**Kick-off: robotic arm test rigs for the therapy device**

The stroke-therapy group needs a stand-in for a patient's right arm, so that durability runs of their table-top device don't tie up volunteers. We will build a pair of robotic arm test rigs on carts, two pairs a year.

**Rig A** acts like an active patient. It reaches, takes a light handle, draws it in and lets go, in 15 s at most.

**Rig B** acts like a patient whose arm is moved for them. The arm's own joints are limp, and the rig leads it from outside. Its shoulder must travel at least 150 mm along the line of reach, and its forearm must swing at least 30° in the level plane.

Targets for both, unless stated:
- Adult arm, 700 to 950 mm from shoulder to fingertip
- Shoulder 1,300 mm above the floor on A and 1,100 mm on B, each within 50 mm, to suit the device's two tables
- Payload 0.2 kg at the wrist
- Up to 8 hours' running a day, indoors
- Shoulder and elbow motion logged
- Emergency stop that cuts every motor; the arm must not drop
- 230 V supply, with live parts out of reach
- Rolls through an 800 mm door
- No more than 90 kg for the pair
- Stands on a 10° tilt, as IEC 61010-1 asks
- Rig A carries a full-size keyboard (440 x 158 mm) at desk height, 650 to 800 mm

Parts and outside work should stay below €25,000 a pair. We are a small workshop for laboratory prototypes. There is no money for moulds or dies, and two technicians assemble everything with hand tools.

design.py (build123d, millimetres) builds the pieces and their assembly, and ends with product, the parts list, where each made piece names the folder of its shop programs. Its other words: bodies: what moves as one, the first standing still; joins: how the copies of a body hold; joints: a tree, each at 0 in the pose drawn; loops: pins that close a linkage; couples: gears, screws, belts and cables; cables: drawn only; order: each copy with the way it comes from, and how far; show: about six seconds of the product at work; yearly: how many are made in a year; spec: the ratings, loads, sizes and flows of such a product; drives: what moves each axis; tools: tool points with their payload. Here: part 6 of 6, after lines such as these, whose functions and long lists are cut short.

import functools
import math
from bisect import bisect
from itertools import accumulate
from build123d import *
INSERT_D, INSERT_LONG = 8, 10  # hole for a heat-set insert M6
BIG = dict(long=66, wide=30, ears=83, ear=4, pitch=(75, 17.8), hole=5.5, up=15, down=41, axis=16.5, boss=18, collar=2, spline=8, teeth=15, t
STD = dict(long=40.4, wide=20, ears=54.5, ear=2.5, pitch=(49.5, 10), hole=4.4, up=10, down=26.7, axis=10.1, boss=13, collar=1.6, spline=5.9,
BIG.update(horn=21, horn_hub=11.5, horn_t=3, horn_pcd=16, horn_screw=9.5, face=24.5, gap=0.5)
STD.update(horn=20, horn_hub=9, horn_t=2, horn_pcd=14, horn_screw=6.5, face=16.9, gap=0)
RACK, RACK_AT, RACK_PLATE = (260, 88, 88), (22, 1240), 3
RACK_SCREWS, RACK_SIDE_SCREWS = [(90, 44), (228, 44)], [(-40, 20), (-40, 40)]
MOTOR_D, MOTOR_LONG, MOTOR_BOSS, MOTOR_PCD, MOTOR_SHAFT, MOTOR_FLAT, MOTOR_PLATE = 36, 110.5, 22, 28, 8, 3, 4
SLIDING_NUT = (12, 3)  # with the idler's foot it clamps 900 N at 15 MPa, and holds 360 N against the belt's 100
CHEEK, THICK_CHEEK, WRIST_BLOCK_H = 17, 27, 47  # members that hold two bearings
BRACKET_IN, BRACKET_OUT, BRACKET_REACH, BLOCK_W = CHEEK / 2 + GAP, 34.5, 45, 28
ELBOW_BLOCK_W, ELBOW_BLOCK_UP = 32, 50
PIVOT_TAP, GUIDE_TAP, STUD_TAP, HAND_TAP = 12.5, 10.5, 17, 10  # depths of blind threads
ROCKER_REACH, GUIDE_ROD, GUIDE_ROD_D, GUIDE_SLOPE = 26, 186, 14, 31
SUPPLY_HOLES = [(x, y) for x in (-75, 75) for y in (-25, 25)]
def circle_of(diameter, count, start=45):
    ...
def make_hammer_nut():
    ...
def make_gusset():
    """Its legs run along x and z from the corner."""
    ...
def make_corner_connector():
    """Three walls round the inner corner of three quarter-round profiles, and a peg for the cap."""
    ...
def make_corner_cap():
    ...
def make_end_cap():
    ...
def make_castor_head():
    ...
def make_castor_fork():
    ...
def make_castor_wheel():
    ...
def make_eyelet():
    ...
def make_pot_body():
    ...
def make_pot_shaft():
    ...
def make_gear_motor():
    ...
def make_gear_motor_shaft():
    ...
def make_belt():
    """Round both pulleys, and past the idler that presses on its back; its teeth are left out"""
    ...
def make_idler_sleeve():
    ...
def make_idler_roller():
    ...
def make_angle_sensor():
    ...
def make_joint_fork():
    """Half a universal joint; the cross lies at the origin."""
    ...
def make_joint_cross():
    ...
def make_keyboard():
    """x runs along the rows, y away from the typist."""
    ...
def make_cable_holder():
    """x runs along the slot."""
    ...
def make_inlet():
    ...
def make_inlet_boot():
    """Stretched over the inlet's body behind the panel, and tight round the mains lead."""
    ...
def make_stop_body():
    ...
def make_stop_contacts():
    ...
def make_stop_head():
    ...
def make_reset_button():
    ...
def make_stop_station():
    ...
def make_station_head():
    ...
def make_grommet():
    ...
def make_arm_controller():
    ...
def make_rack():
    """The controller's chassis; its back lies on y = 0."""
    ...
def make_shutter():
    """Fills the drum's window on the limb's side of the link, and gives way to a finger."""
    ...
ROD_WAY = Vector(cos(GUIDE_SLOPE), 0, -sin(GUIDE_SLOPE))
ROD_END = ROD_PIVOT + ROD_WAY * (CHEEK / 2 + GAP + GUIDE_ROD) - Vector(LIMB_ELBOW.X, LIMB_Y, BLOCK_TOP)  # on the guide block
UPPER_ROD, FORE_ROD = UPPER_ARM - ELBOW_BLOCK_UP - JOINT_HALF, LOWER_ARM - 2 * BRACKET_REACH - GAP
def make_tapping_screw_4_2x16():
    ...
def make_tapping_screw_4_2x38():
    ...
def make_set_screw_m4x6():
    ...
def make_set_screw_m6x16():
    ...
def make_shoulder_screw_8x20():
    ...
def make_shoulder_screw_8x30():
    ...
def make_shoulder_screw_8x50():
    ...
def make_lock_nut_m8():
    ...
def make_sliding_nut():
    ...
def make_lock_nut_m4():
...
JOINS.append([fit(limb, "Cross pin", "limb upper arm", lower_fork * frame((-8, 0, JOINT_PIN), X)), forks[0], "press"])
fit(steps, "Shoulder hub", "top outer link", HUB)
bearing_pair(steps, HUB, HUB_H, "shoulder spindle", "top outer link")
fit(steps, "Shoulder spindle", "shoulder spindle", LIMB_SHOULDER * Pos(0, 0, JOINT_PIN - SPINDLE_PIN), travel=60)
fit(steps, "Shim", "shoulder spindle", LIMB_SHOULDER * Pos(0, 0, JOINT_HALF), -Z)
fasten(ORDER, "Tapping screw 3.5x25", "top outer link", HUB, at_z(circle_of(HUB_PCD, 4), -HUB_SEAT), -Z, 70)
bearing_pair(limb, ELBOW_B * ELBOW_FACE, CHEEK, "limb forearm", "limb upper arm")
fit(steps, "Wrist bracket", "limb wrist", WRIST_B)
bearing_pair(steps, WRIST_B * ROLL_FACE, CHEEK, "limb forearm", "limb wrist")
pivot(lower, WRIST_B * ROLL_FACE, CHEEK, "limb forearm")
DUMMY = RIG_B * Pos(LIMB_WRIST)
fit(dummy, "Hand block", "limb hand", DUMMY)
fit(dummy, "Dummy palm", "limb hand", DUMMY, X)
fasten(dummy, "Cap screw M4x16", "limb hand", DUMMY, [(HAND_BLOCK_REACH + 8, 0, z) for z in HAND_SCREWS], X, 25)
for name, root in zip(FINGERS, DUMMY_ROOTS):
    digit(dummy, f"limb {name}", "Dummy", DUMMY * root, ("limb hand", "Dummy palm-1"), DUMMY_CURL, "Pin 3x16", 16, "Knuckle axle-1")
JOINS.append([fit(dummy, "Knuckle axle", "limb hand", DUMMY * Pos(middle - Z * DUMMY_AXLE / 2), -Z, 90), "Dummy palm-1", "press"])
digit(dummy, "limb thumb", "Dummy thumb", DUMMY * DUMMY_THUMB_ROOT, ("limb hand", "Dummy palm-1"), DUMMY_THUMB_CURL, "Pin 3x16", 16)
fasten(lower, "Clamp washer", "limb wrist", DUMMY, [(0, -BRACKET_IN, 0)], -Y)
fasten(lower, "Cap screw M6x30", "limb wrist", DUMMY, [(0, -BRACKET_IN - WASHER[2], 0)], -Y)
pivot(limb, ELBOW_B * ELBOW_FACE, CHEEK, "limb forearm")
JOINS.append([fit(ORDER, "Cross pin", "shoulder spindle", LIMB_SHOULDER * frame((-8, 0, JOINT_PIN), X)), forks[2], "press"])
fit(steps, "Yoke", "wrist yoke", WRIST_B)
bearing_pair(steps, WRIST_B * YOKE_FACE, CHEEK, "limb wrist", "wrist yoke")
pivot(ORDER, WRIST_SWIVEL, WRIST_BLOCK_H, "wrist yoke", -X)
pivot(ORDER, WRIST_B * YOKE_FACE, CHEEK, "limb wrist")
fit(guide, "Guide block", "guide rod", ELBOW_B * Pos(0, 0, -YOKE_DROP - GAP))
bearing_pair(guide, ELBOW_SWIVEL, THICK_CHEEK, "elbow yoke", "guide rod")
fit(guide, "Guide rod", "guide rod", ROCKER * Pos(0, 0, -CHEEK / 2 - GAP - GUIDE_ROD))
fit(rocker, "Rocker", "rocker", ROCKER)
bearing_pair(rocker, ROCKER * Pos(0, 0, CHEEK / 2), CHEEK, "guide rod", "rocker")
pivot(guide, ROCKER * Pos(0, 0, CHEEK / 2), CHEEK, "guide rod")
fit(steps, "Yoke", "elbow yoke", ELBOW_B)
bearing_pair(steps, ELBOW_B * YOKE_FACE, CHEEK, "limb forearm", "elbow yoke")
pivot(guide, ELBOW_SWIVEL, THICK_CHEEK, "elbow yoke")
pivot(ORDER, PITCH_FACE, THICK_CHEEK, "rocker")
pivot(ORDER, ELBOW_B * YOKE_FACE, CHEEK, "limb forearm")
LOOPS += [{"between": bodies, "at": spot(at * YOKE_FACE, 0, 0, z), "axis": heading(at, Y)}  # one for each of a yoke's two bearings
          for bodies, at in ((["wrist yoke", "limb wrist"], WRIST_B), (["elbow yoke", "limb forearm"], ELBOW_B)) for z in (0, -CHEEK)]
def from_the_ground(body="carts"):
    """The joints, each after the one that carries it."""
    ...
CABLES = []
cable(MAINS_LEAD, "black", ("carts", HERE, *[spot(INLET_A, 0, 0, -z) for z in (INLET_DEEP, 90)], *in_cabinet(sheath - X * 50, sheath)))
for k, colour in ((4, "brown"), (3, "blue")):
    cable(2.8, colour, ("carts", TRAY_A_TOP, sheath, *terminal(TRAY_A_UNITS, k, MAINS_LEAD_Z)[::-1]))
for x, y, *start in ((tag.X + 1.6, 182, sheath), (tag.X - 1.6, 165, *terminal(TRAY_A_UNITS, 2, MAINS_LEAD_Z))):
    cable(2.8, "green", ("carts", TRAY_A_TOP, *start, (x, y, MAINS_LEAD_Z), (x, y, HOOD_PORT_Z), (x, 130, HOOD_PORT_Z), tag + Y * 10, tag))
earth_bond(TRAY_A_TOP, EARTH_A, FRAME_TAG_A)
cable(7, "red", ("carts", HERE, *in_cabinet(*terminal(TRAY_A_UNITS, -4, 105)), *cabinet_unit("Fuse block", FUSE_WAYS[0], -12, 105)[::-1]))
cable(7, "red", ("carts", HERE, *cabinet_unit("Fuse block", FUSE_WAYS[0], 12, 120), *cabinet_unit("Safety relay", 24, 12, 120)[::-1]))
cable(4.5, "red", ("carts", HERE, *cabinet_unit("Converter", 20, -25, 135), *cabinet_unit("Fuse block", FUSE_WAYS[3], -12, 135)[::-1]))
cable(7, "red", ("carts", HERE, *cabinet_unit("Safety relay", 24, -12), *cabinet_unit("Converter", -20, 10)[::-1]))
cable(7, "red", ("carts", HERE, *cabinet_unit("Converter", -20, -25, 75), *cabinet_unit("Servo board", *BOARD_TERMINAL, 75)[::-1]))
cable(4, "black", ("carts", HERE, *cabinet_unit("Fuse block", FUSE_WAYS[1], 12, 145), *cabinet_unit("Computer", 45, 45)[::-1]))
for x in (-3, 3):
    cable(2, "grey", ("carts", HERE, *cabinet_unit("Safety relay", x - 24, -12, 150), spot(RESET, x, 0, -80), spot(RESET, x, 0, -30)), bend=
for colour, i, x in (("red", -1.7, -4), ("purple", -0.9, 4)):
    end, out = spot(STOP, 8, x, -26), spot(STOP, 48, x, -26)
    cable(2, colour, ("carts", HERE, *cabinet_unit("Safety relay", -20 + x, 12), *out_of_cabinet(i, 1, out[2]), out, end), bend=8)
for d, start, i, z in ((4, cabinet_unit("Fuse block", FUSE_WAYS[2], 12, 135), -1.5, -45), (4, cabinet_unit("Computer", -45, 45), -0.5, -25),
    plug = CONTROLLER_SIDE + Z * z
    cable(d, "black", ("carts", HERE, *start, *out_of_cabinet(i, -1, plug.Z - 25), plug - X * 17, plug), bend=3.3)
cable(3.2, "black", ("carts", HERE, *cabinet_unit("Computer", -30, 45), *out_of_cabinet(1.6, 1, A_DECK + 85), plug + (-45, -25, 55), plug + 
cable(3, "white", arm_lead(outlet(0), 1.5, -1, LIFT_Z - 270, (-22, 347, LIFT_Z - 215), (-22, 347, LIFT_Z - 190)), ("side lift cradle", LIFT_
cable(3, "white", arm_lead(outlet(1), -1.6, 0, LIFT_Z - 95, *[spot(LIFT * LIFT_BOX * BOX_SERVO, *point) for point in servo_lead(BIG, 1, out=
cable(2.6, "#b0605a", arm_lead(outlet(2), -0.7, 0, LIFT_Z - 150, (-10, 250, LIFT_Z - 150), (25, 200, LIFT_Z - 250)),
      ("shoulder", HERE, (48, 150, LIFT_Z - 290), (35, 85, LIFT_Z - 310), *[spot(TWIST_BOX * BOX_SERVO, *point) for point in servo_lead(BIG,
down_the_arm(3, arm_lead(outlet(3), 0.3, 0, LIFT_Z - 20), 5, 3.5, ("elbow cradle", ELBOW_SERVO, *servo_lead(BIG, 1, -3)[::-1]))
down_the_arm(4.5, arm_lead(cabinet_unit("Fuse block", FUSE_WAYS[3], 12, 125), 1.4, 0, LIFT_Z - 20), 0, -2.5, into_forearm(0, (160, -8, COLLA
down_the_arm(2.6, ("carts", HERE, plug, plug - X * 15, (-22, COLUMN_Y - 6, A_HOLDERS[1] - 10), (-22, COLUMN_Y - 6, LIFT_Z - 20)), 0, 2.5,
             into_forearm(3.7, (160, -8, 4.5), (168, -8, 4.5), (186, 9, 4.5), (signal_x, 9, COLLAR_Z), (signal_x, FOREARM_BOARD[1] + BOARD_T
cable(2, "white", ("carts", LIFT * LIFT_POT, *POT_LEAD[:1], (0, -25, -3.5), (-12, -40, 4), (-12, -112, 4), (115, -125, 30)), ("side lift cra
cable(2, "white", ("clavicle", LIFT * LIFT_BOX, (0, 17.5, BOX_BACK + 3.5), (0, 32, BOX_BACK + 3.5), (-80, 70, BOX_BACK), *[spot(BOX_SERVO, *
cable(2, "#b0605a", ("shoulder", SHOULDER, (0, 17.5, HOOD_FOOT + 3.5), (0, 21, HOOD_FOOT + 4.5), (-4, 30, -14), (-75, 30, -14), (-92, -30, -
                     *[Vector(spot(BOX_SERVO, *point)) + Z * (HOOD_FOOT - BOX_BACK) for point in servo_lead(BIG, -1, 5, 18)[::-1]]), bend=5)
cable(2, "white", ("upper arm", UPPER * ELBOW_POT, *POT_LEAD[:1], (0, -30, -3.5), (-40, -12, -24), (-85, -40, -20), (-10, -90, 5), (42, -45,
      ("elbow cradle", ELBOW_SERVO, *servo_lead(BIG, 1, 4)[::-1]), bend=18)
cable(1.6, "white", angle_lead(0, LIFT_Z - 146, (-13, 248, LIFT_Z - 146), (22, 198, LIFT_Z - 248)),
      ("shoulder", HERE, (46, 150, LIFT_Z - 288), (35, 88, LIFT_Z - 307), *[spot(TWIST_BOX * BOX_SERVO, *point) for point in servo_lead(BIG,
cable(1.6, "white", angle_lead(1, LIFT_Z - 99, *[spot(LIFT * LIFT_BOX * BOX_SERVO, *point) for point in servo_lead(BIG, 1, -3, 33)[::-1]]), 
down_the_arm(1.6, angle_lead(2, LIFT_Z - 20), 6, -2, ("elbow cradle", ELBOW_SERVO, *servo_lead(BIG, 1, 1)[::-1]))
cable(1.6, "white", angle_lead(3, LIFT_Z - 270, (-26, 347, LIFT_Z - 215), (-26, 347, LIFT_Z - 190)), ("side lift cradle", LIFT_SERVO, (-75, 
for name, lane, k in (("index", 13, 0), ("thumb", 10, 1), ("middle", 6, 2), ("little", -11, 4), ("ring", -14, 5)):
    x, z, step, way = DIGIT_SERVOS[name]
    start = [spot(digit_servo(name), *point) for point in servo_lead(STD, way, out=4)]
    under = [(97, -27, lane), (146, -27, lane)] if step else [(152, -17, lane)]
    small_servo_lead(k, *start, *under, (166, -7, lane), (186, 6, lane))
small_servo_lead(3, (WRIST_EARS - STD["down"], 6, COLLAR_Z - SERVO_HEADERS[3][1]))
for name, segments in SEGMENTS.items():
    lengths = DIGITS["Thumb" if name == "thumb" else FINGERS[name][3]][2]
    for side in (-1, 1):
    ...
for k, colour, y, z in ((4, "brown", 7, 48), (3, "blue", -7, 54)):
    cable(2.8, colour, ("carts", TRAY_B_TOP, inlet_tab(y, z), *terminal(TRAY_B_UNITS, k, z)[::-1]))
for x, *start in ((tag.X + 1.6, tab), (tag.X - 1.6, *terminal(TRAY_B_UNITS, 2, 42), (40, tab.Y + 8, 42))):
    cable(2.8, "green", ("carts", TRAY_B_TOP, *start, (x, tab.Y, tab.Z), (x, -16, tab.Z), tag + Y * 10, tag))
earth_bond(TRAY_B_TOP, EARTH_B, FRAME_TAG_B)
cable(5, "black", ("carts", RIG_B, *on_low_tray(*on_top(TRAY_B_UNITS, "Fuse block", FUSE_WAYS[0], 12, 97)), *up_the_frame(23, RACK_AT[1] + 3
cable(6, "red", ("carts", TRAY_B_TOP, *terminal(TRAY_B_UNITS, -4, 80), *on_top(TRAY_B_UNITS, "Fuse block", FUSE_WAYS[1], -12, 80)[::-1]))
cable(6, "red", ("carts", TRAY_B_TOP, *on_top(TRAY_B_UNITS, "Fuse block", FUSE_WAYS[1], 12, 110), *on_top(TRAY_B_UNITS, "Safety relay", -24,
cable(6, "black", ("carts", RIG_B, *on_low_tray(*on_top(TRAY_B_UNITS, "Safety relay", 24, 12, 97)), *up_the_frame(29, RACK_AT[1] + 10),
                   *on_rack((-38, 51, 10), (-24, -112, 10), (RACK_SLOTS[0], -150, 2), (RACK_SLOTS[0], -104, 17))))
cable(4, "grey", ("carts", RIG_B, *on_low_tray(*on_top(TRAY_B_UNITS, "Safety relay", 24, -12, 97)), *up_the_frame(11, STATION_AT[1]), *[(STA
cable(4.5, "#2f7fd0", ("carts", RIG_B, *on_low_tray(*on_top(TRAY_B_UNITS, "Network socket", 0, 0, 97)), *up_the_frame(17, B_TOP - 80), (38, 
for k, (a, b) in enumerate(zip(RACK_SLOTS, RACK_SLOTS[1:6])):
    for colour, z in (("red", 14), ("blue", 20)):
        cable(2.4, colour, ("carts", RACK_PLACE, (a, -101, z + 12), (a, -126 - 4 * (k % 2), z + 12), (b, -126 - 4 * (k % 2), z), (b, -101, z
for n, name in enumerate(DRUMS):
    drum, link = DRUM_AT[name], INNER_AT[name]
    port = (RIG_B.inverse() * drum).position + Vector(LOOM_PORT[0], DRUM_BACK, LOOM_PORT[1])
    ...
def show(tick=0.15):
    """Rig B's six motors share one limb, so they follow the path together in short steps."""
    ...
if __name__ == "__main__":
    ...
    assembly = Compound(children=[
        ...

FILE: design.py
        *copies("Tapping screw 4.2x16", make_tapping_screw_4_2x16()),  # Tapping screw 4.2x16
        *copies("Tapping screw 4.2x38", make_tapping_screw_4_2x38()),  # Tapping screw 4.2x38
        *copies("Set screw M4x6", make_set_screw_m4x6()),  # Set screw M4x6
        *copies("Set screw M6x16", make_set_screw_m6x16()),  # Set screw M6x16
        *copies("Shoulder screw 8x20", make_shoulder_screw_8x20()),  # Shoulder screw 8x20
        *copies("Shoulder screw 8x30", make_shoulder_screw_8x30()),  # Shoulder screw 8x30
        *copies("Shoulder screw 8x50", make_shoulder_screw_8x50()),  # Shoulder screw 8x50
        *copies("Lock nut M8", make_lock_nut_m8()),  # Lock nut M8
        *copies("Sliding nut", make_sliding_nut()),  # Sliding nut
        *copies("Lock nut M4", make_lock_nut_m4()),  # Lock nut M4
        *copies("Clamp washer", make_clamp_washer()),  # Clamp washer
        *copies("End washer", make_end_washer()),  # End washer
        *copies("Shim", make_shim()),  # Shim
        *copies("Insert M6", make_insert_m6()),  # Insert M6
        *copies("Standoff", make_standoff()),  # Standoff
        *copies("Pin 3x14", make_pin_3x14()),  # Pin 3x14
        *copies("Pin 3x16", make_pin_3x16()),  # Pin 3x16
        *copies("Cross pin", make_cross_pin()),  # Cross pin
        *copies("Pin 4x26", make_pin_4x26()),  # Pin 4x26
        *copies("Pin 4x40", make_pin_4x40()),  # Pin 4x40
        *copies("Pin 4x50", make_pin_4x50()),  # Pin 4x50
        *copies("Pin 6x14", make_pin_6x14()),  # Pin 6x14

        *copies("Pin 6x18", make_pin_6x18()),  # Pin 6x18
        *copies("Pin 6x20", make_pin_6x20()),  # Pin 6x20
        *copies("Pin 6x24", make_pin_6x24()),  # Pin 6x24
        *copies("Pin 8x14", make_pin_8x14()),  # Pin 8x14
        *copies("Bearing 6801 inner", make_bearing_6801_inner()),  # Bearing 6801 inner
        *copies("Bearing 6801 outer", make_bearing_6801_outer()),  # Bearing 6801 outer
        *copies("Bearing 6802 inner", make_bearing_6802_inner()),  # Bearing 6802 inner
        *copies("Bearing 6802 outer", make_bearing_6802_outer()),  # Bearing 6802 outer
        *copies("Bearing 6805 inner", make_bearing_6805_inner()),  # Bearing 6805 inner
        *copies("Bearing 6805 outer", make_bearing_6805_outer()),  # Bearing 6805 outer
        *copies("Bearing 6807 inner", make_bearing_6807_inner()),  # Bearing 6807 inner
        *copies("Bearing 6807 outer", make_bearing_6807_outer()),  # Bearing 6807 outer
        *copies("Bearing 6809 inner", make_bearing_6809_inner()),  # Bearing 6809 inner
        *copies("Bearing 6809 outer", make_bearing_6809_outer()),  # Bearing 6809 outer
        *copies("Bearing 688 inner", make_bearing_688_inner()),  # Bearing 688 inner
        *copies("Bearing 688 outer", make_bearing_688_outer()),  # Bearing 688 outer
        *copies("Knuckle axle", make_knuckle_axle()),  # Knuckle axle
        *copies("Hammer nut", make_hammer_nut()),  # Hammer nut
        *copies("Gusset", make_gusset()),  # Gusset
        *copies("Corner connector", make_corner_connector()),  # Corner connector
        *copies("Corner cap", make_corner_cap()),  # Corner cap
        *copies("End cap", make_end_cap()),  # End cap
        *copies("Castor head", make_castor_head()),  # Castor head
        *copies("Castor fork", make_castor_fork()),  # Castor fork
        *copies("Castor wheel", make_castor_wheel()),  # Castor wheel
        *copies("Large servo", make_large_servo()),  # Large servo
        *copies("Large servo output", make_large_servo_output()),  # Large servo output
        *copies("Servo", make_servo()),  # Servo
        *copies("Servo output", make_servo_output()),  # Servo output
        *copies("Large horn", make_large_horn()),  # Large horn
        *copies("Horn", make_horn()),  # Horn
        *copies("Eyelet", make_eyelet()),  # Eyelet
        *copies("Pot body", make_pot_body()),  # Pot body
        *copies("Pot shaft", make_pot_shaft()),  # Pot shaft
        *copies("Pot nut", make_pot_nut()),  # Pot nut
        *copies("Gear motor", make_gear_motor()),  # Gear motor
        *copies("Gear motor shaft", make_gear_motor_shaft()),  # Gear motor shaft
        *copies("Motor pulley", make_motor_pulley()),  # Motor pulley
        *copies("Knee pulley", make_knee_pulley()),  # Knee pulley
        *copies("Belt", make_belt()),  # Belt
        *copies("Idler sleeve", make_idler_sleeve()),  # Idler sleeve
        *copies("Idler roller", make_idler_roller()),  # Idler roller
        *copies("Spacer ring", make_spacer_ring()),  # Spacer ring
        *copies("Magnet", make_magnet()),  # Magnet
        *copies("Angle sensor", make_angle_sensor()),  # Angle sensor
        *copies("Joint fork", make_joint_fork()),  # Joint fork
        *copies("Joint cross", make_joint_cross()),  # Joint cross
        *copies("Earth tag", make_earth_tag()),  # Earth tag
        *copies("Frame earth tag", make_frame_earth_tag()),  # Frame earth tag
        *copies("Cable holder", make_cable_holder()),  # Cable holder
        *copies("Fuse block", make_fuse_block()),  # Fuse block
        *copies("Keyboard", make_keyboard()),  # Keyboard
        *copies("Supply 12 V", make_supply_12_v()),  # Supply 12 V
        *copies("Supply 24 V", make_supply_24_v()),  # Supply 24 V
        *copies("Safety relay", make_safety_relay()),  # Safety relay
        *copies("Converter", make_converter()),  # Converter
        *copies("Computer", make_computer()),  # Computer
        *copies("Network socket", make_network_socket()),  # Network socket
        *copies("Inlet", make_inlet()),  # Inlet
        *copies("Inlet boot", make_inlet_boot()),  # Inlet boot
        *copies("Stop body", make_stop_body()),  # Stop body
        *copies("Stop contacts", make_stop_contacts()),  # Stop contacts
        *copies("Stop head", make_stop_head()),  # Stop head
        *copies("Reset button", make_reset_button()),  # Reset button
        *copies("Button nut", make_button_nut()),  # Button nut
        *copies("Stop station", make_stop_station()),  # Stop station
        *copies("Station head", make_station_head()),  # Station head
        *copies("Grommet", make_grommet()),  # Grommet
        *copies("Shutter", make_shutter()),  # Shutter
        *copies("Arm controller", make_arm_controller()),  # Arm controller
        *copies("Rack", make_rack()),  # Rack
        *copies("Drive module", make_drive_module()),  # Drive module
        *copies("Input module", make_input_module()),  # Input module
    ])

product = {
    "name": "Robotic arm test rigs",
    "yearly": 2,
    "pieces": {
        "Corner post": {"folder": "corner_post", "material": "aluminium 6063-T6", "finish": "aluminium"},
        "Front post": {"folder": "front_post", "material": "aluminium 6063-T6", "finish": "aluminium"},
        "Rear post": {"folder": "rear_post", "material": "aluminium 6063-T6", "finish": "aluminium"},
        "Long sill": {"folder": "long_sill", "material": "aluminium 6063-T6", "finish": "aluminium"},
        "Short sill": {"folder": "short_sill", "material": "aluminium 6063-T6", "finish": "aluminium"},
        "Side rail": {"folder": "side_rail", "material": "aluminium 6063-T6", "finish": "aluminium"},
        "Mullion": {"folder": "mullion", "material": "aluminium 6063-T6", "finish": "aluminium"},
        "Long round rail": {"folder": "long_round_rail", "material": "aluminium 6063-T6", "finish": "aluminium"},
        "Short round rail": {"folder": "short_round_rail", "material": "aluminium 6063-T6", "finish": "aluminium"},
        "Column rail": {"folder": "column_rail", "material": "aluminium 6063-T6", "finish": "aluminium"},
        "Column": {"folder": "column", "material": "aluminium 6063-T6", "finish": "aluminium"},
        "Shoulder beam": {"folder": "shoulder_beam", "material": "aluminium 6063-T6", "finish": "aluminium"},
        "Shoulder rail": {"folder": "shoulder_rail", "material": "aluminium 6063-T6", "finish": "aluminium"},
        "Short post": {"folder": "short_post", "material": "aluminium 6063-T6", "finish": "aluminium"},
        "Upright": {"folder": "upright", "material": "aluminium 6063-T6", "finish": "aluminium"},
        "Cross rail": {"folder": "cross_rail", "material": "aluminium 6063-T6", "finish": "aluminium"},
        "Post rail": {"folder": "post_rail", "material": "aluminium 6063-T6", "finish": "aluminium"},
        "Side sill": {"folder": "side_sill", "material": "aluminium 6063-T6", "finish": "aluminium"},
        "Front deck rail": {"folder": "front_deck_rail", "material": "aluminium 6063-T6", "finish": "aluminium"},
        "Side deck rail": {"folder": "side_deck_rail", "material": "aluminium 6063-T6", "finish": "aluminium"},
        "Drum post": {"folder": "drum_post", "material": "aluminium 6063-T6", "finish": "aluminium"},
        "Upper post": {"folder": "upper_post", "material": "aluminium 6063-T6", "finish": "aluminium"},
        "Top rail": {"folder": "top_rail", "material": "aluminium 6063-T6", "finish": "aluminium"},
        "Wall panel": {"folder": "wall_panel", "material": "ABS", "finish": "#101012 plastic"},
        "Inlet panel": {"folder": "inlet_panel", "material": "ABS", "finish": "#101012 plastic"},
        "End panel": {"folder": "end_panel", "material": "ABS", "finish": "#101012 plastic"},
        "Reset panel": {"folder": "reset_panel", "material": "ABS", "finish": "#101012 plastic"},
        "Back panel": {"folder": "back_panel", "material": "ABS", "finish": "#101012 plastic"},
        "Cabinet deck": {"folder": "cabinet_deck", "material": "aluminium 5052-H32", "finish": "#202124 paint"},
        "Low deck": {"folder": "low_deck", "material": "steel DC01", "finish": "#202124 paint"},
        "Side plate": {"folder": "side_plate", "material": "aluminium 5052-H32", "finish": "aluminium"},
        "Cabinet tray": {"folder": "cabinet_tray", "material": "aluminium 5052-H32", "finish": "aluminium"},
        "Low tray": {"folder": "low_tray", "material": "aluminium 5052-H32", "finish": "aluminium"},
        "Stop bracket": {"folder": "stop_bracket", "material": "aluminium 5052-H32", "finish": "aluminium"},
        "Rack bracket": {"folder": "rack_bracket", "material": "aluminium 5052-H32", "finish": "aluminium"},
        "Post plate": {"folder": "post_plate", "material": "aluminium 5052-H32", "finish": "aluminium"},
        "Station plate": {"folder": "station_plate", "material": "aluminium 5052-H32", "finish": "aluminium"},
        "Ballast": {"folder": "ballast", "material": "free-cutting steel 11SMnPb30", "finish": "#202124 paint"},
        "Deck bracket": {"folder": "deck_bracket", "material": "aluminium 6063-T6", "finish": "aluminium"},
        "Inlet hood": {"folder": "inlet_hood", "material": "PA12", "finish": "#18181a plastic"},
        "Mains cover": {"folder": "mains_cover", "material": "PA12", "finish": "#18181a plastic"},
        "Shoulder mount": {"folder": "shoulder_mount", "material": "PA12", "finish": "#f4efe0 plastic"},
        "Clavicle": {"folder": "clavicle", "material": "PA12", "finish": "#f4efe0 plastic"},
        "Shoulder hood": {"folder": "shoulder_hood", "material": "PA12", "finish": "#f4efe0 plastic"},
        "Worm housing": {"folder": "worm_housing", "material": "PA12", "finish": "#f4efe0 plastic"},
        "Worm lid": {"folder": "worm_lid", "material": "PA12", "finish": "#f4efe0 plastic"},
        "Worm cap": {"folder": "worm_cap", "material": "PA12", "finish": "#f4efe0 plastic"},
        "Worm": {"folder": "worm", "material": "PA12", "finish": "#f4efe0 plastic"},
        "Worm wheel": {"folder": "worm_wheel", "material": "PA12", "finish": "#f4efe0 plastic"},
        "Forearm shell": {"folder": "forearm_shell", "material": "PA12", "finish": "#f4efe0 plastic"},
        "Forearm cover": {"folder": "forearm_cover", "material": "PA12", "finish": "#f4efe0 plastic"},
        "Servo bed": {"folder": "servo_bed", "material": "PA12", "finish": "#f4efe0 plastic"},
        "Cord guide": {"folder": "cord_guide", "material": "PA12", "finish": "#f4efe0 plastic"},
        "Cord pulley": {"folder": "cord_pulley", "material": "PA12", "finish": "#f4efe0 plastic"},
        "Wrist collar": {"folder": "wrist_collar", "material": "PA12", "finish": "#f4efe0 plastic"},
        "Wrist pinion": {"folder": "wrist_pinion", "material": "PA12", "finish": "#f4efe0 plastic"},
        "Palm": {"folder": "palm", "material": "PA12", "finish": "#f4efe0 plastic"},
        "Ring wing": {"folder": "ring_wing", "material": "PA12", "finish": "#f4efe0 plastic"},
        "Little wing": {"folder": "little_wing", "material": "PA12", "finish": "#f4efe0 plastic"},
        "Thumb base": {"folder": "thumb_base", "material": "PA12", "finish": "#f4efe0 plastic"},
        "Dummy palm": {"folder": "dummy_palm", "material": "PA12", "finish": "#f4efe0 plastic"},
        "Black worm lid": {"folder": "worm_lid", "material": "PA12", "finish": "#18181a plastic"},
        "Lead screw": {"folder": "lead_screw", "material": "PA12", "finish": "#3a3a3c plastic"},
        "Thrust cap": {"folder": "thrust_cap", "material": "PA12", "finish": "#3a3a3c plastic"},
        "Nut block": {"folder": "nut_block", "material": "PA12", "finish": "#3a3a3c plastic"},
        "Servo cradle": {"folder": "servo_cradle", "material": "PA12", "finish": "#3a3a3c plastic"},
        "Pot gear": {"folder": "pot_gear", "material": "PA12", "finish": "#3a3a3c plastic"},
        "Elbow lever": {"folder": "elbow_lever", "material": "PA12", "finish": "#3a3a3c plastic"},
        "Arm base": {"folder": "arm_base", "material": "PA12", "finish": "#3a3a3c plastic"},
        "Outer side": {"folder": "outer_side", "material": "PA12", "finish": "#3a3a3c plastic"},
        "Inner side": {"folder": "inner_side", "material": "PA12", "finish": "#3a3a3c plastic"},
        "Arm spacer": {"folder": "arm_spacer", "material": "PA12", "finish": "#3a3a3c plastic"},
        "Long root": {"folder": "long_root", "material": "PA12", "finish": "#f4efe0 plastic"},
        "Long middle": {"folder": "long_middle", "material": "PA12", "finish": "#f4efe0 plastic"},
        "Long tip": {"folder": "long_tip", "material": "PA12", "finish": "#f4efe0 plastic"},
        "Ring root": {"folder": "ring_root", "material": "PA12", "finish": "#f4efe0 plastic"},
        "Ring middle": {"folder": "ring_middle", "material": "PA12", "finish": "#f4efe0 plastic"},
        "Ring tip": {"folder": "ring_tip", "material": "PA12", "finish": "#f4efe0 plastic"},
        "Little root": {"folder": "little_root", "material": "PA12", "finish": "#f4efe0 plastic"},
        "Little middle": {"folder": "little_middle", "material": "PA12", "finish": "#f4efe0 plastic"},
        "Little tip": {"folder": "little_tip", "material": "PA12", "finish": "#f4efe0 plastic"},
        "Thumb root": {"folder": "thumb_root", "material": "PA12", "finish": "#f4efe0 plastic"},
        "Thumb tip": {"folder": "thumb_tip", "material": "PA12", "finish": "#f4efe0 plastic"},
        "Dummy root": {"folder": "dummy_root", "material": "PA12", "finish": "#f4efe0 plastic"},
        "Dummy middle": {"folder": "dummy_middle", "material": "PA12", "finish": "#f4efe0 plastic"},
        "Dummy tip": {"folder": "dummy_tip", "material": "PA12", "finish": "#f4efe0 plastic"},
        "Dummy thumb root": {"folder": "dummy_thumb_root", "material": "PA12", "finish": "#f4efe0 plastic"},
        "Dummy thumb tip": {"folder": "dummy_thumb_tip", "material": "PA12", "finish": "#f4efe0 plastic"},
        "Lintel": {"folder": "lintel", "material": "PA12", "finish": "#18181a plastic"},
        "Sensor boss": {"folder": "sensor_boss", "material": "PA12", "finish": "#18181a plastic"},
        "Drum": {"folder": "drum", "material": "PA12", "finish": "#18181a plastic"},
        "Bridge": {"folder": "bridge", "material": "PA12", "finish": "#18181a plastic"},
        "Gear guard": {"folder": "gear_guard", "material": "PA12", "finish": "#18181a plastic"},
        "Window lip": {"folder": "window_lip", "material": "rubber NR", "finish": "#18181a rubber"},
        "Drum lid": {"folder": "drum_lid", "material": "PETG", "finish": "#efe6b8 plastic"},
        "Purple drum lid": {"folder": "drum_lid", "material": "PETG", "finish": "#8f78d8 plastic"},
        "Motor cover": {"folder": "motor_cover", "material": "PA12", "finish": "#2333b0 plastic"},
        "White motor cover": {"folder": "motor_cover", "material": "PA12", "finish": "#f4efe0 plastic"},
        "Knee cover": {"folder": "knee_cover", "material": "PA12", "finish": "#2333b0 plastic"},
        "White knee cover": {"folder": "knee_cover", "material": "PA12", "finish": "#f4efe0 plastic"},
        "Black motor cover": {"folder": "motor_cover", "material": "PA12", "finish": "#18181a plastic"},
        "Inner link": {"folder": "inner_link", "material": "PA12", "finish": "#242426 plastic"},
        "Hub lid": {"folder": "hub_lid", "material": "PA12", "finish": "#242426 plastic"},
        "Knee lid": {"folder": "knee_lid", "material": "PA12", "finish": "#242426 plastic"},
        "Shoulder link": {"folder": "shoulder_link", "material": "PA12", "finish": "#242426 plastic"},
        "Wrist link": {"folder": "wrist_link", "material": "PA12", "finish": "#242426 plastic"},
        "Drum gear": {"folder": "drum_gear", "material": "aluminium 7075-T6", "finish": "aluminium"},
        "Drum pinion": {"folder": "drum_pinion", "material": "brass C360", "finish": "brass"},
        "Knee shaft": {"folder": "knee_shaft", "material": "stainless steel 303", "finish": "stainless steel"},
        "Shoulder spindle": {"folder": "shoulder_spindle", "material": "stainless steel 303", "finish": "stainless steel"},
        "Knee head": {"folder": "knee_head", "material": "aluminium 6061-T6", "finish": "aluminium"},
        "Rocker": {"folder": "rocker", "material": "aluminium 6061-T6", "finish": "aluminium"},
        "Wrist block": {"folder": "wrist_block", "material": "aluminium 6061-T6", "finish": "aluminium"},
        "Yoke": {"folder": "yoke", "material": "aluminium 6061-T6", "finish": "aluminium"},
        "Wrist bracket": {"folder": "wrist_bracket", "material": "aluminium 6061-T6", "finish": "aluminium"},
        "Hand block": {"folder": "hand_block", "material": "aluminium 6061-T6", "finish": "aluminium"},
        "Shoulder hub": {"folder": "shoulder_hub", "material": "aluminium 6061-T6", "finish": "aluminium"},
        "Wrist gear": {"folder": "wrist_gear", "material": "aluminium 6061-T6", "finish": "aluminium"},
        "Guide rod": {"folder": "guide_rod", "material": "aluminium 6061-T6", "finish": "aluminium", "threads": [thread(6, (0, 0, -9), (0, 0, -2), True), thread(6, (0, 0, GUIDE_ROD), (0, 0, GUIDE_ROD - PIVOT_TAP))]},
        "Guide block": {"folder": "guide_block", "material": "aluminium 6061-T6", "finish": "aluminium", "threads": [thread(6, ROD_END, ROD_END + ROD_WAY * GUIDE_TAP)]},
        "Elbow bracket": {"folder": "elbow_bracket", "material": "aluminium 6061-T6", "finish": "aluminium", "threads": [thread(8, (BRACKET_REACH, 0, 0), (BRACKET_REACH - CHEEK, 0, 0)), thread(6, (0, -BRACKET_OUT, 0), (0, -BRACKET_IN, 0))]},
        "Elbow block": {"folder": "elbow_block", "material": "aluminium 6061-T6", "finish": "dark grey anodised aluminium", "threads": [thread(8, (0, 0, ELBOW_BLOCK_UP), (0, 0, ELBOW_BLOCK_UP - STUD_TAP))]},
        "Upper rod": {"folder": "upper_rod", "material": "free-cutting steel 11SMnPb30", "finish": "blackened steel", "threads": [thread(8, (0, 0, -15), (0, 0, -2.5), True)]},
        "Fore rod": {"folder": "fore_rod", "material": "free-cutting steel 11SMnPb30", "finish": "blackened steel", "threads": [thread(8, (0, 0, -15), (0, 0, -2.5), True), thread(6, (0, 0, FORE_ROD), (0, 0, FORE_ROD - PIVOT_TAP))]},
        "Upper body": {"folder": "upper_body", "material": "acetal (POM)", "finish": "#f7f3e8 plastic"},
        "Lower body": {"folder": "lower_body", "material": "acetal (POM)", "finish": "#f7f3e8 plastic"},
        "Fore body": {"folder": "fore_body", "material": "acetal (POM)", "finish": "#f7f3e8 plastic"},
        "Servo board": {"folder": "servo_board", "material": "FR4", "finish": "green plastic"},
        "Large servo board": {"folder": "large_servo_board", "material": "FR4", "finish": "green plastic"},
        "Button screw M8x20": {"bought": "ISO7380 M8x20"},
        "Button screw M6x12": {"bought": "ISO7380 M6x12"},
        "Button screw M6x14": {"bought": "ISO7380 M6x14"},
        "Button screw M6x20": {"bought": "ISO7380 M6x20"},
        "Button screw M4x8": {"bought": "ISO7380 M4x8"},
        "Button screw M4x6": {"bought": "ISO7380 M4x6"},
        "Cap screw M3x6": {"bought": "ISO4762 M3x6"},
        "Cap screw M3x8": {"bought": "ISO4762 M3x8"},
        "Cap screw M4x12": {"bought": "ISO4762 M4x12"},
        "Cap screw M4x16": {"bought": "ISO4762 M4x16"},
        "Cap screw M4x25": {"bought": "ISO4762 M4x25"},
        "Cap screw M6x30": {"bought": "ISO4762 M6x30"},
        "Cap screw M8x80": {"bought": "ISO4762 M8x80"},
        "Cap screw M8x95": {"bought": "ISO4762 M8x95"},
        "Tapping screw 2.2x6.5": {"bought": "TAPPING 2.2x6.5"},
        "Tapping screw 2.2x9.5": {"bought": "TAPPING 2.2x9.5"},
        "Tapping screw 2.9x9.5": {"bought": "TAPPING 2.9x9.5"},
        "Tapping screw 2.9x13": {"bought": "TAPPING 2.9x13"},
        "Tapping screw 2.9x16": {"bought": "TAPPING 2.9x16"},
        "Tapping screw 2.9x32": {"bought": "TAPPING 2.9x32"},
        "Tapping screw 3.5x16": {"bought": "TAPPING 3.5x16"},
        "Tapping screw 3.5x22": {"bought": "TAPPING 3.5x22"},
        "Tapping screw 3.5x25": {"bought": "TAPPING 3.5x25"},
        "Tapping screw 4.2x16": {"bought": "TAPPING 4.2x16"},
        "Tapping screw 4.2x38": {"bought": "TAPPING 4.2x38"},
        "Set screw M4x6": {"bought": "ISO4026 M4x6"},
        "Set screw M6x16": {"bought": "ISO4026 M6x16"},
        "Shoulder screw 8x20": {"bought": "shoulder screw ISO 7379 8 x 20, M6", "material": "alloy steel", "finish": "steel", "grams": 15, "threads": [thread(6, (0, 0, -20), (0, 0, -31), True)]},
        "Shoulder screw 8x30": {"bought": "shoulder screw ISO 7379 8 x 30, M6", "material": "alloy steel", "finish": "steel", "grams": 19, "threads": [thread(6, (0, 0, -30), (0, 0, -41), True)]},
        "Shoulder screw 8x50": {"bought": "shoulder screw ISO 7379 8 x 50, M6", "material": "alloy steel", "finish": "steel", "grams": 26, "threads": [thread(6, (0, 0, -50), (0, 0, -61), True)]},
        "Lock nut M8": {"bought": "ISO7040 M8"},
        "Sliding nut": {"bought": "sliding nut M4 for a T-slot, 12 x 12 x 3, steel", "material": "mild steel", "finish": "zinc steel", "grams": 3.1, "threads": [thread(4, (0, 0, 0), (0, 0, SLIDING_NUT[1]))]},
        "Lock nut M4": {"bought": "ISO10511 M4"},
        "Clamp washer": {"bought": "large washer ISO 7093 M6", "material": "steel", "finish": "zinc steel", "grams": 2.8},
        "End washer": {"bought": "large washer ISO 7093 M5", "material": "steel", "finish": "zinc steel", "grams": 1.5},
        "Shim": {"bought": "shim ring 8 x 10 x 0.5", "material": "steel", "finish": "steel", "grams": 0.1},
        "Insert M6": {"bought": "knurled heat-set insert M6 x 10 for a hole of 8", "material": "brass", "finish": "brass", "grams": 1.9, "threads": [thread(6, (0, 0, 0), (0, 0, -INSERT_LONG))]},
        "Standoff": {"bought": "hexagon standoff M3 x 12, tapped through", "material": "brass", "finish": "nickel", "grams": 2, "threads": [thread(3, (0, 0, 0), (0, 0, 12))]},
        "Pin 3x14": {"bought": "ISO2338 3x14"},
        "Pin 3x16": {"bought": "ISO2338 3x16"},
        "Cross pin": {"bought": "grooved pin ISO 8741 3 x 16", "material": "steel", "finish": "steel", "grams": 0.9},
        "Pin 4x26": {"bought": "grooved pin ISO 8741 4 x 26", "material": "steel", "finish": "steel", "grams": 2.6},
        "Pin 4x40": {"bought": "grooved pin ISO 8741 4 x 40", "material": "steel", "finish": "steel", "grams": 3.9},
        "Pin 4x50": {"bought": "ISO2338 4x50"},
        "Pin 6x14": {"bought": "grooved pin ISO 8741 6 x 14", "material": "steel", "finish": "steel", "grams": 3.1},
        "Pin 6x18": {"bought": "grooved pin ISO 8741 6 x 18", "material": "steel", "finish": "steel", "grams": 4},
        "Pin 6x20": {"bought": "grooved pin ISO 8741 6 x 20", "material": "steel", "finish": "steel", "grams": 4.4},
        "Pin 6x24": {"bought": "grooved pin ISO 8741 6 x 24", "material": "steel", "finish": "steel", "grams": 5.3},
        "Pin 8x14": {"bought": "grooved pin ISO 8741 8 x 14", "material": "steel", "finish": "steel", "grams": 5.5},
        "Bearing 6801 inner": {"bought": "BEARING 6801"},
        "Bearing 6801 outer": {"bought": "BEARING 6801"},
        "Bearing 6802 inner": {"bought": "BEARING 6802"},
        "Bearing 6802 outer": {"bought": "BEARING 6802"},
        "Bearing 6805 inner": {"bought": "BEARING 6805"},
        "Bearing 6805 outer": {"bought": "BEARING 6805"},
        "Bearing 6807 inner": {"bought": "ball bearing 6807-2Z, 35 x 47 x 7", "material": "bearing steel", "finish": "steel", "grams": 10},
        "Bearing 6807 outer": {"bought": "ball bearing 6807-2Z, 35 x 47 x 7", "material": "bearing steel", "finish": "steel", "grams": 19},
        "Bearing 6809 inner": {"bought": "ball bearing 6809-2Z, 45 x 58 x 7", "material": "bearing steel", "finish": "steel", "grams": 14},
        "Bearing 6809 outer": {"bought": "ball bearing 6809-2Z, 45 x 58 x 7", "material": "bearing steel", "finish": "steel", "grams": 26},
        "Bearing 688 inner": {"bought": "flanged ball bearing F688-2Z, 8 x 16 x 5", "material": "bearing steel", "finish": "steel", "grams": 1.4},
        "Bearing 688 outer": {"bought": "flanged ball bearing F688-2Z, 8 x 16 x 5", "material": "bearing steel", "finish": "steel", "grams": 3},
        "Knuckle axle": {"bought": "ground steel axle 3 x 75", "material": "steel", "finish": "steel", "grams": 4.2},
        "Hammer nut": {"bought": "hammer nut for profile 40, slot 8, M6, steel", "material": "mild steel", "finish": "zinc steel", "grams": 4.6, "threads": [thread(6, (0, 0, 2.2), (0, 0, -5))]},
        "Gusset": {"bought": "angle bracket 40 x 40 for profile, slot 8", "material": "aluminium", "finish": "aluminium", "grams": 36},
        "Corner connector": {"bought": "three-way corner connector for quarter-round profile 40", "material": "zinc", "finish": "zinc steel", "grams": 75},
        "Corner cap": {"bought": "domed cap for corner connector 40", "material": "pa6", "finish": "#18181a plastic", "grams": 7},
        "End cap": {"bought": "end cap for profile 40 x 40", "material": "pa6", "finish": "#18181a plastic", "grams": 7},
        "Castor head": {"bought": "apparatus castor 75 x 24 with total lock, stem M8 x 15, 60 kg", "material": "zinc steel", "finish": "zinc steel", "grams": 50, "threads": [thread(8, (0, 0, 0), (0, 0, 15), True)]},
        "Castor fork": {"bought": "apparatus castor 75 x 24 with total lock, stem M8 x 15, 60 kg", "material": "zinc steel", "finish": "zinc steel", "grams": 135},
        "Castor wheel": {"bought": "apparatus castor 75 x 24 with total lock, stem M8 x 15, 60 kg", "material": "rubber", "finish": "dark grey rubber", "grams": 75},
        "Large servo": {"bought": "hobby servo large 150 g, 66 x 30, 6 V, 2.4 N m, turns on and on, potentiometer outside", "material": "pa6, glass-filled", "finish": "black plastic", "grams": 149},
        "Large servo output": {"bought": "hobby servo large 150 g, 66 x 30, 6 V, 2.4 N m, turns on and on, potentiometer outside", "material": "brass", "finish": "brass", "grams": 3, "threads": [thread(4, (0, 0, BIG["top"]), (0, 0, BIG["top"] - 7))]},
        "Servo": {"bought": "RC servo MG996R, 6 V, metal gears, 1 N m, 25-tooth spline", "material": "pa6, glass-filled", "finish": "black plastic", "grams": 53.8},
        "Servo output": {"bought": "RC servo MG996R, 6 V, metal gears, 1 N m, 25-tooth spline", "material": "brass", "finish": "brass", "grams": 1.2, "threads": [thread(3, (0, 0, STD["top"]), (0, 0, STD["top"] - 7))]},
        "Large horn": {"bought": "round horn 21 mm for a 15-tooth spline of 8 mm, four holes on 16", "material": "aluminium", "finish": "aluminium", "grams": 3},
        "Horn": {"bought": "round horn 20 mm for a 25-tooth spline, four holes on 14", "material": "aluminium", "finish": "black anodised aluminium", "grams": 2},
        "Eyelet": {"bought": "polished ceramic thread eyelet 6 x 10 x 4", "material": "ceramic", "finish": "white plastic", "grams": 0.7},
        "Pot body": {"bought": "rotary potentiometer 16 mm, 10k linear, D shaft 20, M7", "material": "zinc steel", "finish": "dark grey steel", "grams": 6.5, "threads": [thread(7, (0, 0, 1), (0, 0, 7), True)]},
        "Pot shaft": {"bought": "rotary potentiometer 16 mm, 10k linear, D shaft 20, M7", "material": "aluminium", "finish": "aluminium", "grams": 1.6},
        "Pot nut": {"bought": "panel nut M7 x 0.75", "material": "brass", "finish": "nickel", "grams": 0.8, "threads": [thread(7, (0, 0, 0), (0, 0, 2.5))]},
        "Gear motor": {"bought": "DC gear motor PG36-555 with encoder, 24 V 1.3 A, 60 rpm, 3 N m", "material": "steel and zinc", "finish": "steel", "grams": 409, "threads": [thread(3, (x, y, 0), (x, y, -7)) for x, y in circle_of(MOTOR_PCD, 4)]},
        "Gear motor shaft": {"bought": "DC gear motor PG36-555 with encoder, 24 V 1.3 A, 60 rpm, 3 N m", "material": "steel C45", "finish": "steel", "grams": 11},
        "Motor pulley": {"bought": "timing pulley HTD 3M, 20 teeth, 15 mm belt, bore 8", "material": "aluminium", "finish": "aluminium", "grams": 15, "threads": [thread(4, (0, 4, 3), (0, 9, 3))]},
        "Knee pulley": {"bought": "timing pulley HTD 3M, 40 teeth, 15 mm belt, bore 12", "material": "aluminium", "finish": "aluminium", "grams": 54, "threads": [thread(4, (0, 6, 3), (0, 12, 3))]},
        "Belt": {"bought": "timing belt HTD 3M, 15 wide, endless, 651 long, 217 teeth", "material": "rubber", "finish": "black rubber", "grams": 23},
        "Idler sleeve": {"bought": "smooth idler roller 16 x 16 with two ball bearings, bore 4", "material": "steel", "finish": "steel", "grams": 6},
        "Idler roller": {"bought": "smooth idler roller 16 x 16 with two ball bearings, bore 4", "material": "aluminium", "finish": "aluminium", "grams": 7},
        "Spacer ring": {"bought": "spacer ring 12 x 15 x 2", "material": "steel", "finish": "steel", "grams": 1},
        "Magnet": {"bought": "MAGNET 6x3"},
        "Angle sensor": {"bought": "magnetic absolute angle sensor module AS5600, 5 V, 20 x 20", "material": "FR4", "finish": "green plastic", "grams": 2},
        "Joint fork": {"bought": "universal joint DIN 808 G, bore 8, 16 x 58", "material": "steel", "finish": "blackened steel", "grams": 26},
        "Joint cross": {"bought": "universal joint DIN 808 G, bore 8, 16 x 58", "material": "steel", "finish": "steel", "grams": 5},
        "Earth tag": {"bought": "toothed ring terminal M4, 2.5 mm2", "material": "copper", "finish": "tin", "grams": 1},
        "Frame earth tag": {"bought": "toothed ring terminal M6, 1.5 mm2", "material": "copper", "finish": "tin", "grams": 1},
        "Cable holder": {"bought": "cable holder with tie strap for profile 40, slot 8", "material": "pa6", "finish": "#18181a plastic", "grams": 5},
        "Fuse block": {"bought": "blade fuse block with cover, 4 separate ways and a link bar, 32 V, 30 A a way", "material": "pa6", "finish": "black plastic", "grams": 70},
        "Keyboard": {"bought": "USB keyboard, full size", "material": "ABS", "finish": "#2c2e32 plastic", "grams": 550},
        "Supply 12 V": {"bought": "enclosed power supply 12 V 350 W, 29 A, 215 x 115 x 30", "material": "aluminium", "finish": "aluminium", "grams": 760, "threads": [thread(4, (x, y, 0), (x, y, 5)) for x, y in SUPPLY_HOLES]},
        "Supply 24 V": {"bought": "enclosed power supply 24 V 400 W, 16.7 A, 215 x 115 x 30", "material": "aluminium", "finish": "aluminium", "grams": 760, "threads": [thread(4, (x, y, 0), (x, y, 5)) for x, y in SUPPLY_HOLES]},
        "Safety relay": {"bought": "safety relay unit with manual reset, coil 12 to 24 V, contacts 30 A", "material": "pa6", "finish": "yellow plastic", "grams": 220},
        "Converter": {"bought": "step-down converter 12 V to 6 V, 30 A", "material": "aluminium", "finish": "aluminium", "grams": 280},
        "Computer": {"bought": "fanless mini computer 12 V 25 W", "material": "aluminium", "finish": "black paint", "grams": 700},
        "Network socket": {"bought": "surface-mount RJ45 network socket", "material": "ABS", "finish": "grey plastic", "grams": 25},
        "Inlet": {"bought": "mains entry module IEC 60320 C14 with rocker switch and 4 A fuse, 230 V", "material": "pa6", "finish": "black plastic", "grams": 30},
        "Inlet boot": {"bought": "insulating boot 27 x 47, soft PVC", "material": "rubber", "finish": "black rubber", "grams": 12},
        "Stop body": {"bought": "emergency stop button 22 mm, 40 mm head, yellow guard plate, twist release, 2 NC", "material": "pa6", "finish": "#f2c200 plastic", "grams": 35, "threads": [thread(22, (0, 0, -14), (0, 0, -0.5), True)]},
        "Stop contacts": {"bought": "plug-on switch contact block, 2 NC, 6 A", "material": "pa6", "finish": "black plastic", "grams": 16},
        "Stop head": {"bought": "emergency stop button 22 mm, 40 mm head, yellow guard plate, twist release, 2 NC", "material": "pa6", "finish": "red plastic", "grams": 14},
        "Reset button": {"bought": "panel push button 22 mm, flush, 1 NO", "material": "pa6", "finish": "#303033 plastic", "grams": 18, "threads": [thread(22, (0, 0, -16), (0, 0, -0.5), True)]},
        "Button nut": {"bought": "panel nut M22 x 1.5", "material": "pa6", "finish": "black plastic", "grams": 3, "threads": [thread(22, (0, 0, 0), (0, 0, 6))]},
        "Stop station": {"bought": "emergency stop station with reset button, 2 NC + 1 NO", "material": "PC", "finish": "#f2c200 plastic", "grams": 216},
        "Station head": {"bought": "emergency stop station with reset button, 2 NC + 1 NO", "material": "PC", "finish": "red plastic", "grams": 14},
        "Grommet": {"bought": "rubber grommet 28 x 32 for an 8 mm panel", "material": "rubber", "finish": "black rubber", "grams": 3},
        "Shutter": {"bought": "self-adhesive soft foam strip 40 x 25, cut to 70", "material": "foam", "finish": "#18181a rubber", "grams": 3},
        "Arm controller": {"bought": "real-time controller with FPGA (myRIO class), 12 V 14 W, with panel mount", "material": "ABS", "finish": "#2c2c2e plastic", "grams": 230},
        "Rack": {"bought": "real-time controller with FPGA, 8 slots (CompactRIO class), 24 V 20 W", "material": "aluminium", "finish": "#8d96a3 paint", "grams": 930, "threads": [thread(4, (x, 0, z), (x, -9, z)) for x, z in RACK_SCREWS] + [thread(4, (RACK[0], y, z), (RACK[0] - 8, y, z)) for y, z in RACK_SIDE_SCREWS]},
        "Drive module": {"bought": "plug-in DC servo drive module with encoder input, 24 V 5 A", "material": "aluminium", "finish": "#22242c paint", "grams": 155},
        "Input module": {"bought": "plug-in analogue and digital input module, 8 channels", "material": "aluminium", "finish": "#2f5598 paint", "grams": 150},
    },

    "bodies": BODIES,
    "joins": JOINS,  # set screws, shoulder screws, studs, idler screws and the servos' spline screws also have threadlocker
    "joints": from_the_ground(),
    "loops": LOOPS,
    "couples": COUPLES,
    "drives": DRIVES,
    "tools": [{"on": "Palm-1", "at": spot(HAND), "payload_kg": 0.2}, {"on": "Hand block-1", "at": spot(DUMMY), "payload_kg": 0.2}],
    # Rig A, rails. 230 V, 2 A: inlet with switch and fuse, in its boot -> sheathed lead -> mains cover -> supply (brown, blue);
    #   earth (green) to the tray's stud, and on to supply and frame.
    #   12 V, 29 A from the supply through the fuse block: 20 A -> safety relay -> converter (red pairs, 2.5 mm2); 3 A -> computer; 2 A -> arm controller (black).
    #   6 V, 30 A from the converter: the cabinet's servo board, 10 A (red pair, 2.5 mm2); and through the block's fourth fuse, 10 A,
    #   the forearm's servo board (white 4.5 mm pair, 1 mm2 silicone). Each outlet's resettable fuse holds 2.6 A and trips from 5.2 A in the cabinet,
    #   and 1.1 A and 2 A in the forearm, so it passes a start, and cuts off a stalled servo within seconds.
    # Rig A, loads. Side lift, forward lift, twist and elbow: each servo has its driver inside, takes 2.4 A rated and 6 A at stall, and has a three-core lead
    #   from outlets 1 to 4; 5 and 6 are spare. Each joint's potentiometer has a three-core lead to its servo, and its wiper and ground go on (white, 1.6 mm)
    #   to the controller's analogue inputs 1 to 4, which logs the angles, starts from them, and stops an axis that lags.
    #   Five digit servos and the wrist servo, 1 A rated and 2.5 A at stall, plug into the forearm's board (brown, red, orange).
    #   The controller's pulses reach the two boards' signal headers by a black 5 mm and a white 2.6 mm lead; controller and keyboard are on the computer's USB.
    #   The stop button (red and purple wires) drops the safety relay, which cuts all ten servos; the reset button (grey) closes it again.
    # Rig B, rails. 230 V, 2 A and earth as on rig A. 24 V, 16.7 A from the supply through the fuse block: 3 A -> controller rack (black pair);
    #   15 A -> safety relay (red pair) -> first drive module (black pair) and on from module to module (red, blue), all 1.5 mm2:
    #   7.8 A rated and 14.4 A with all six motors at their peak, 15.2 A with the rack.
    #   5 V, 0.1 A from the modules for encoders and sensors.
    # Rig B, loads. Drum motor and knee motor of the top, middle and low drum, 1.3 A rated and 2.4 A peak, with their encoders:
    #   drive modules 1 to 6 (5 A), one black six-core lead each. Three drum sensors: input module 1; three knee sensors: input module 2 (2 mm leads).
    #   The stop station (grey) drops the safety relay, which cuts the six drives. The blue lead joins the rack to the network socket.
    # No axis has a brake: rig A's worms lock themselves, its screws hold together with their servos' gears, and rig B's axes are upright.
    # Each supply has its own fan.
    "cables": CABLES,
    "order": ORDER,
    "show": show(),
    "spec": {"grams": 87000, "volts": 230},
}
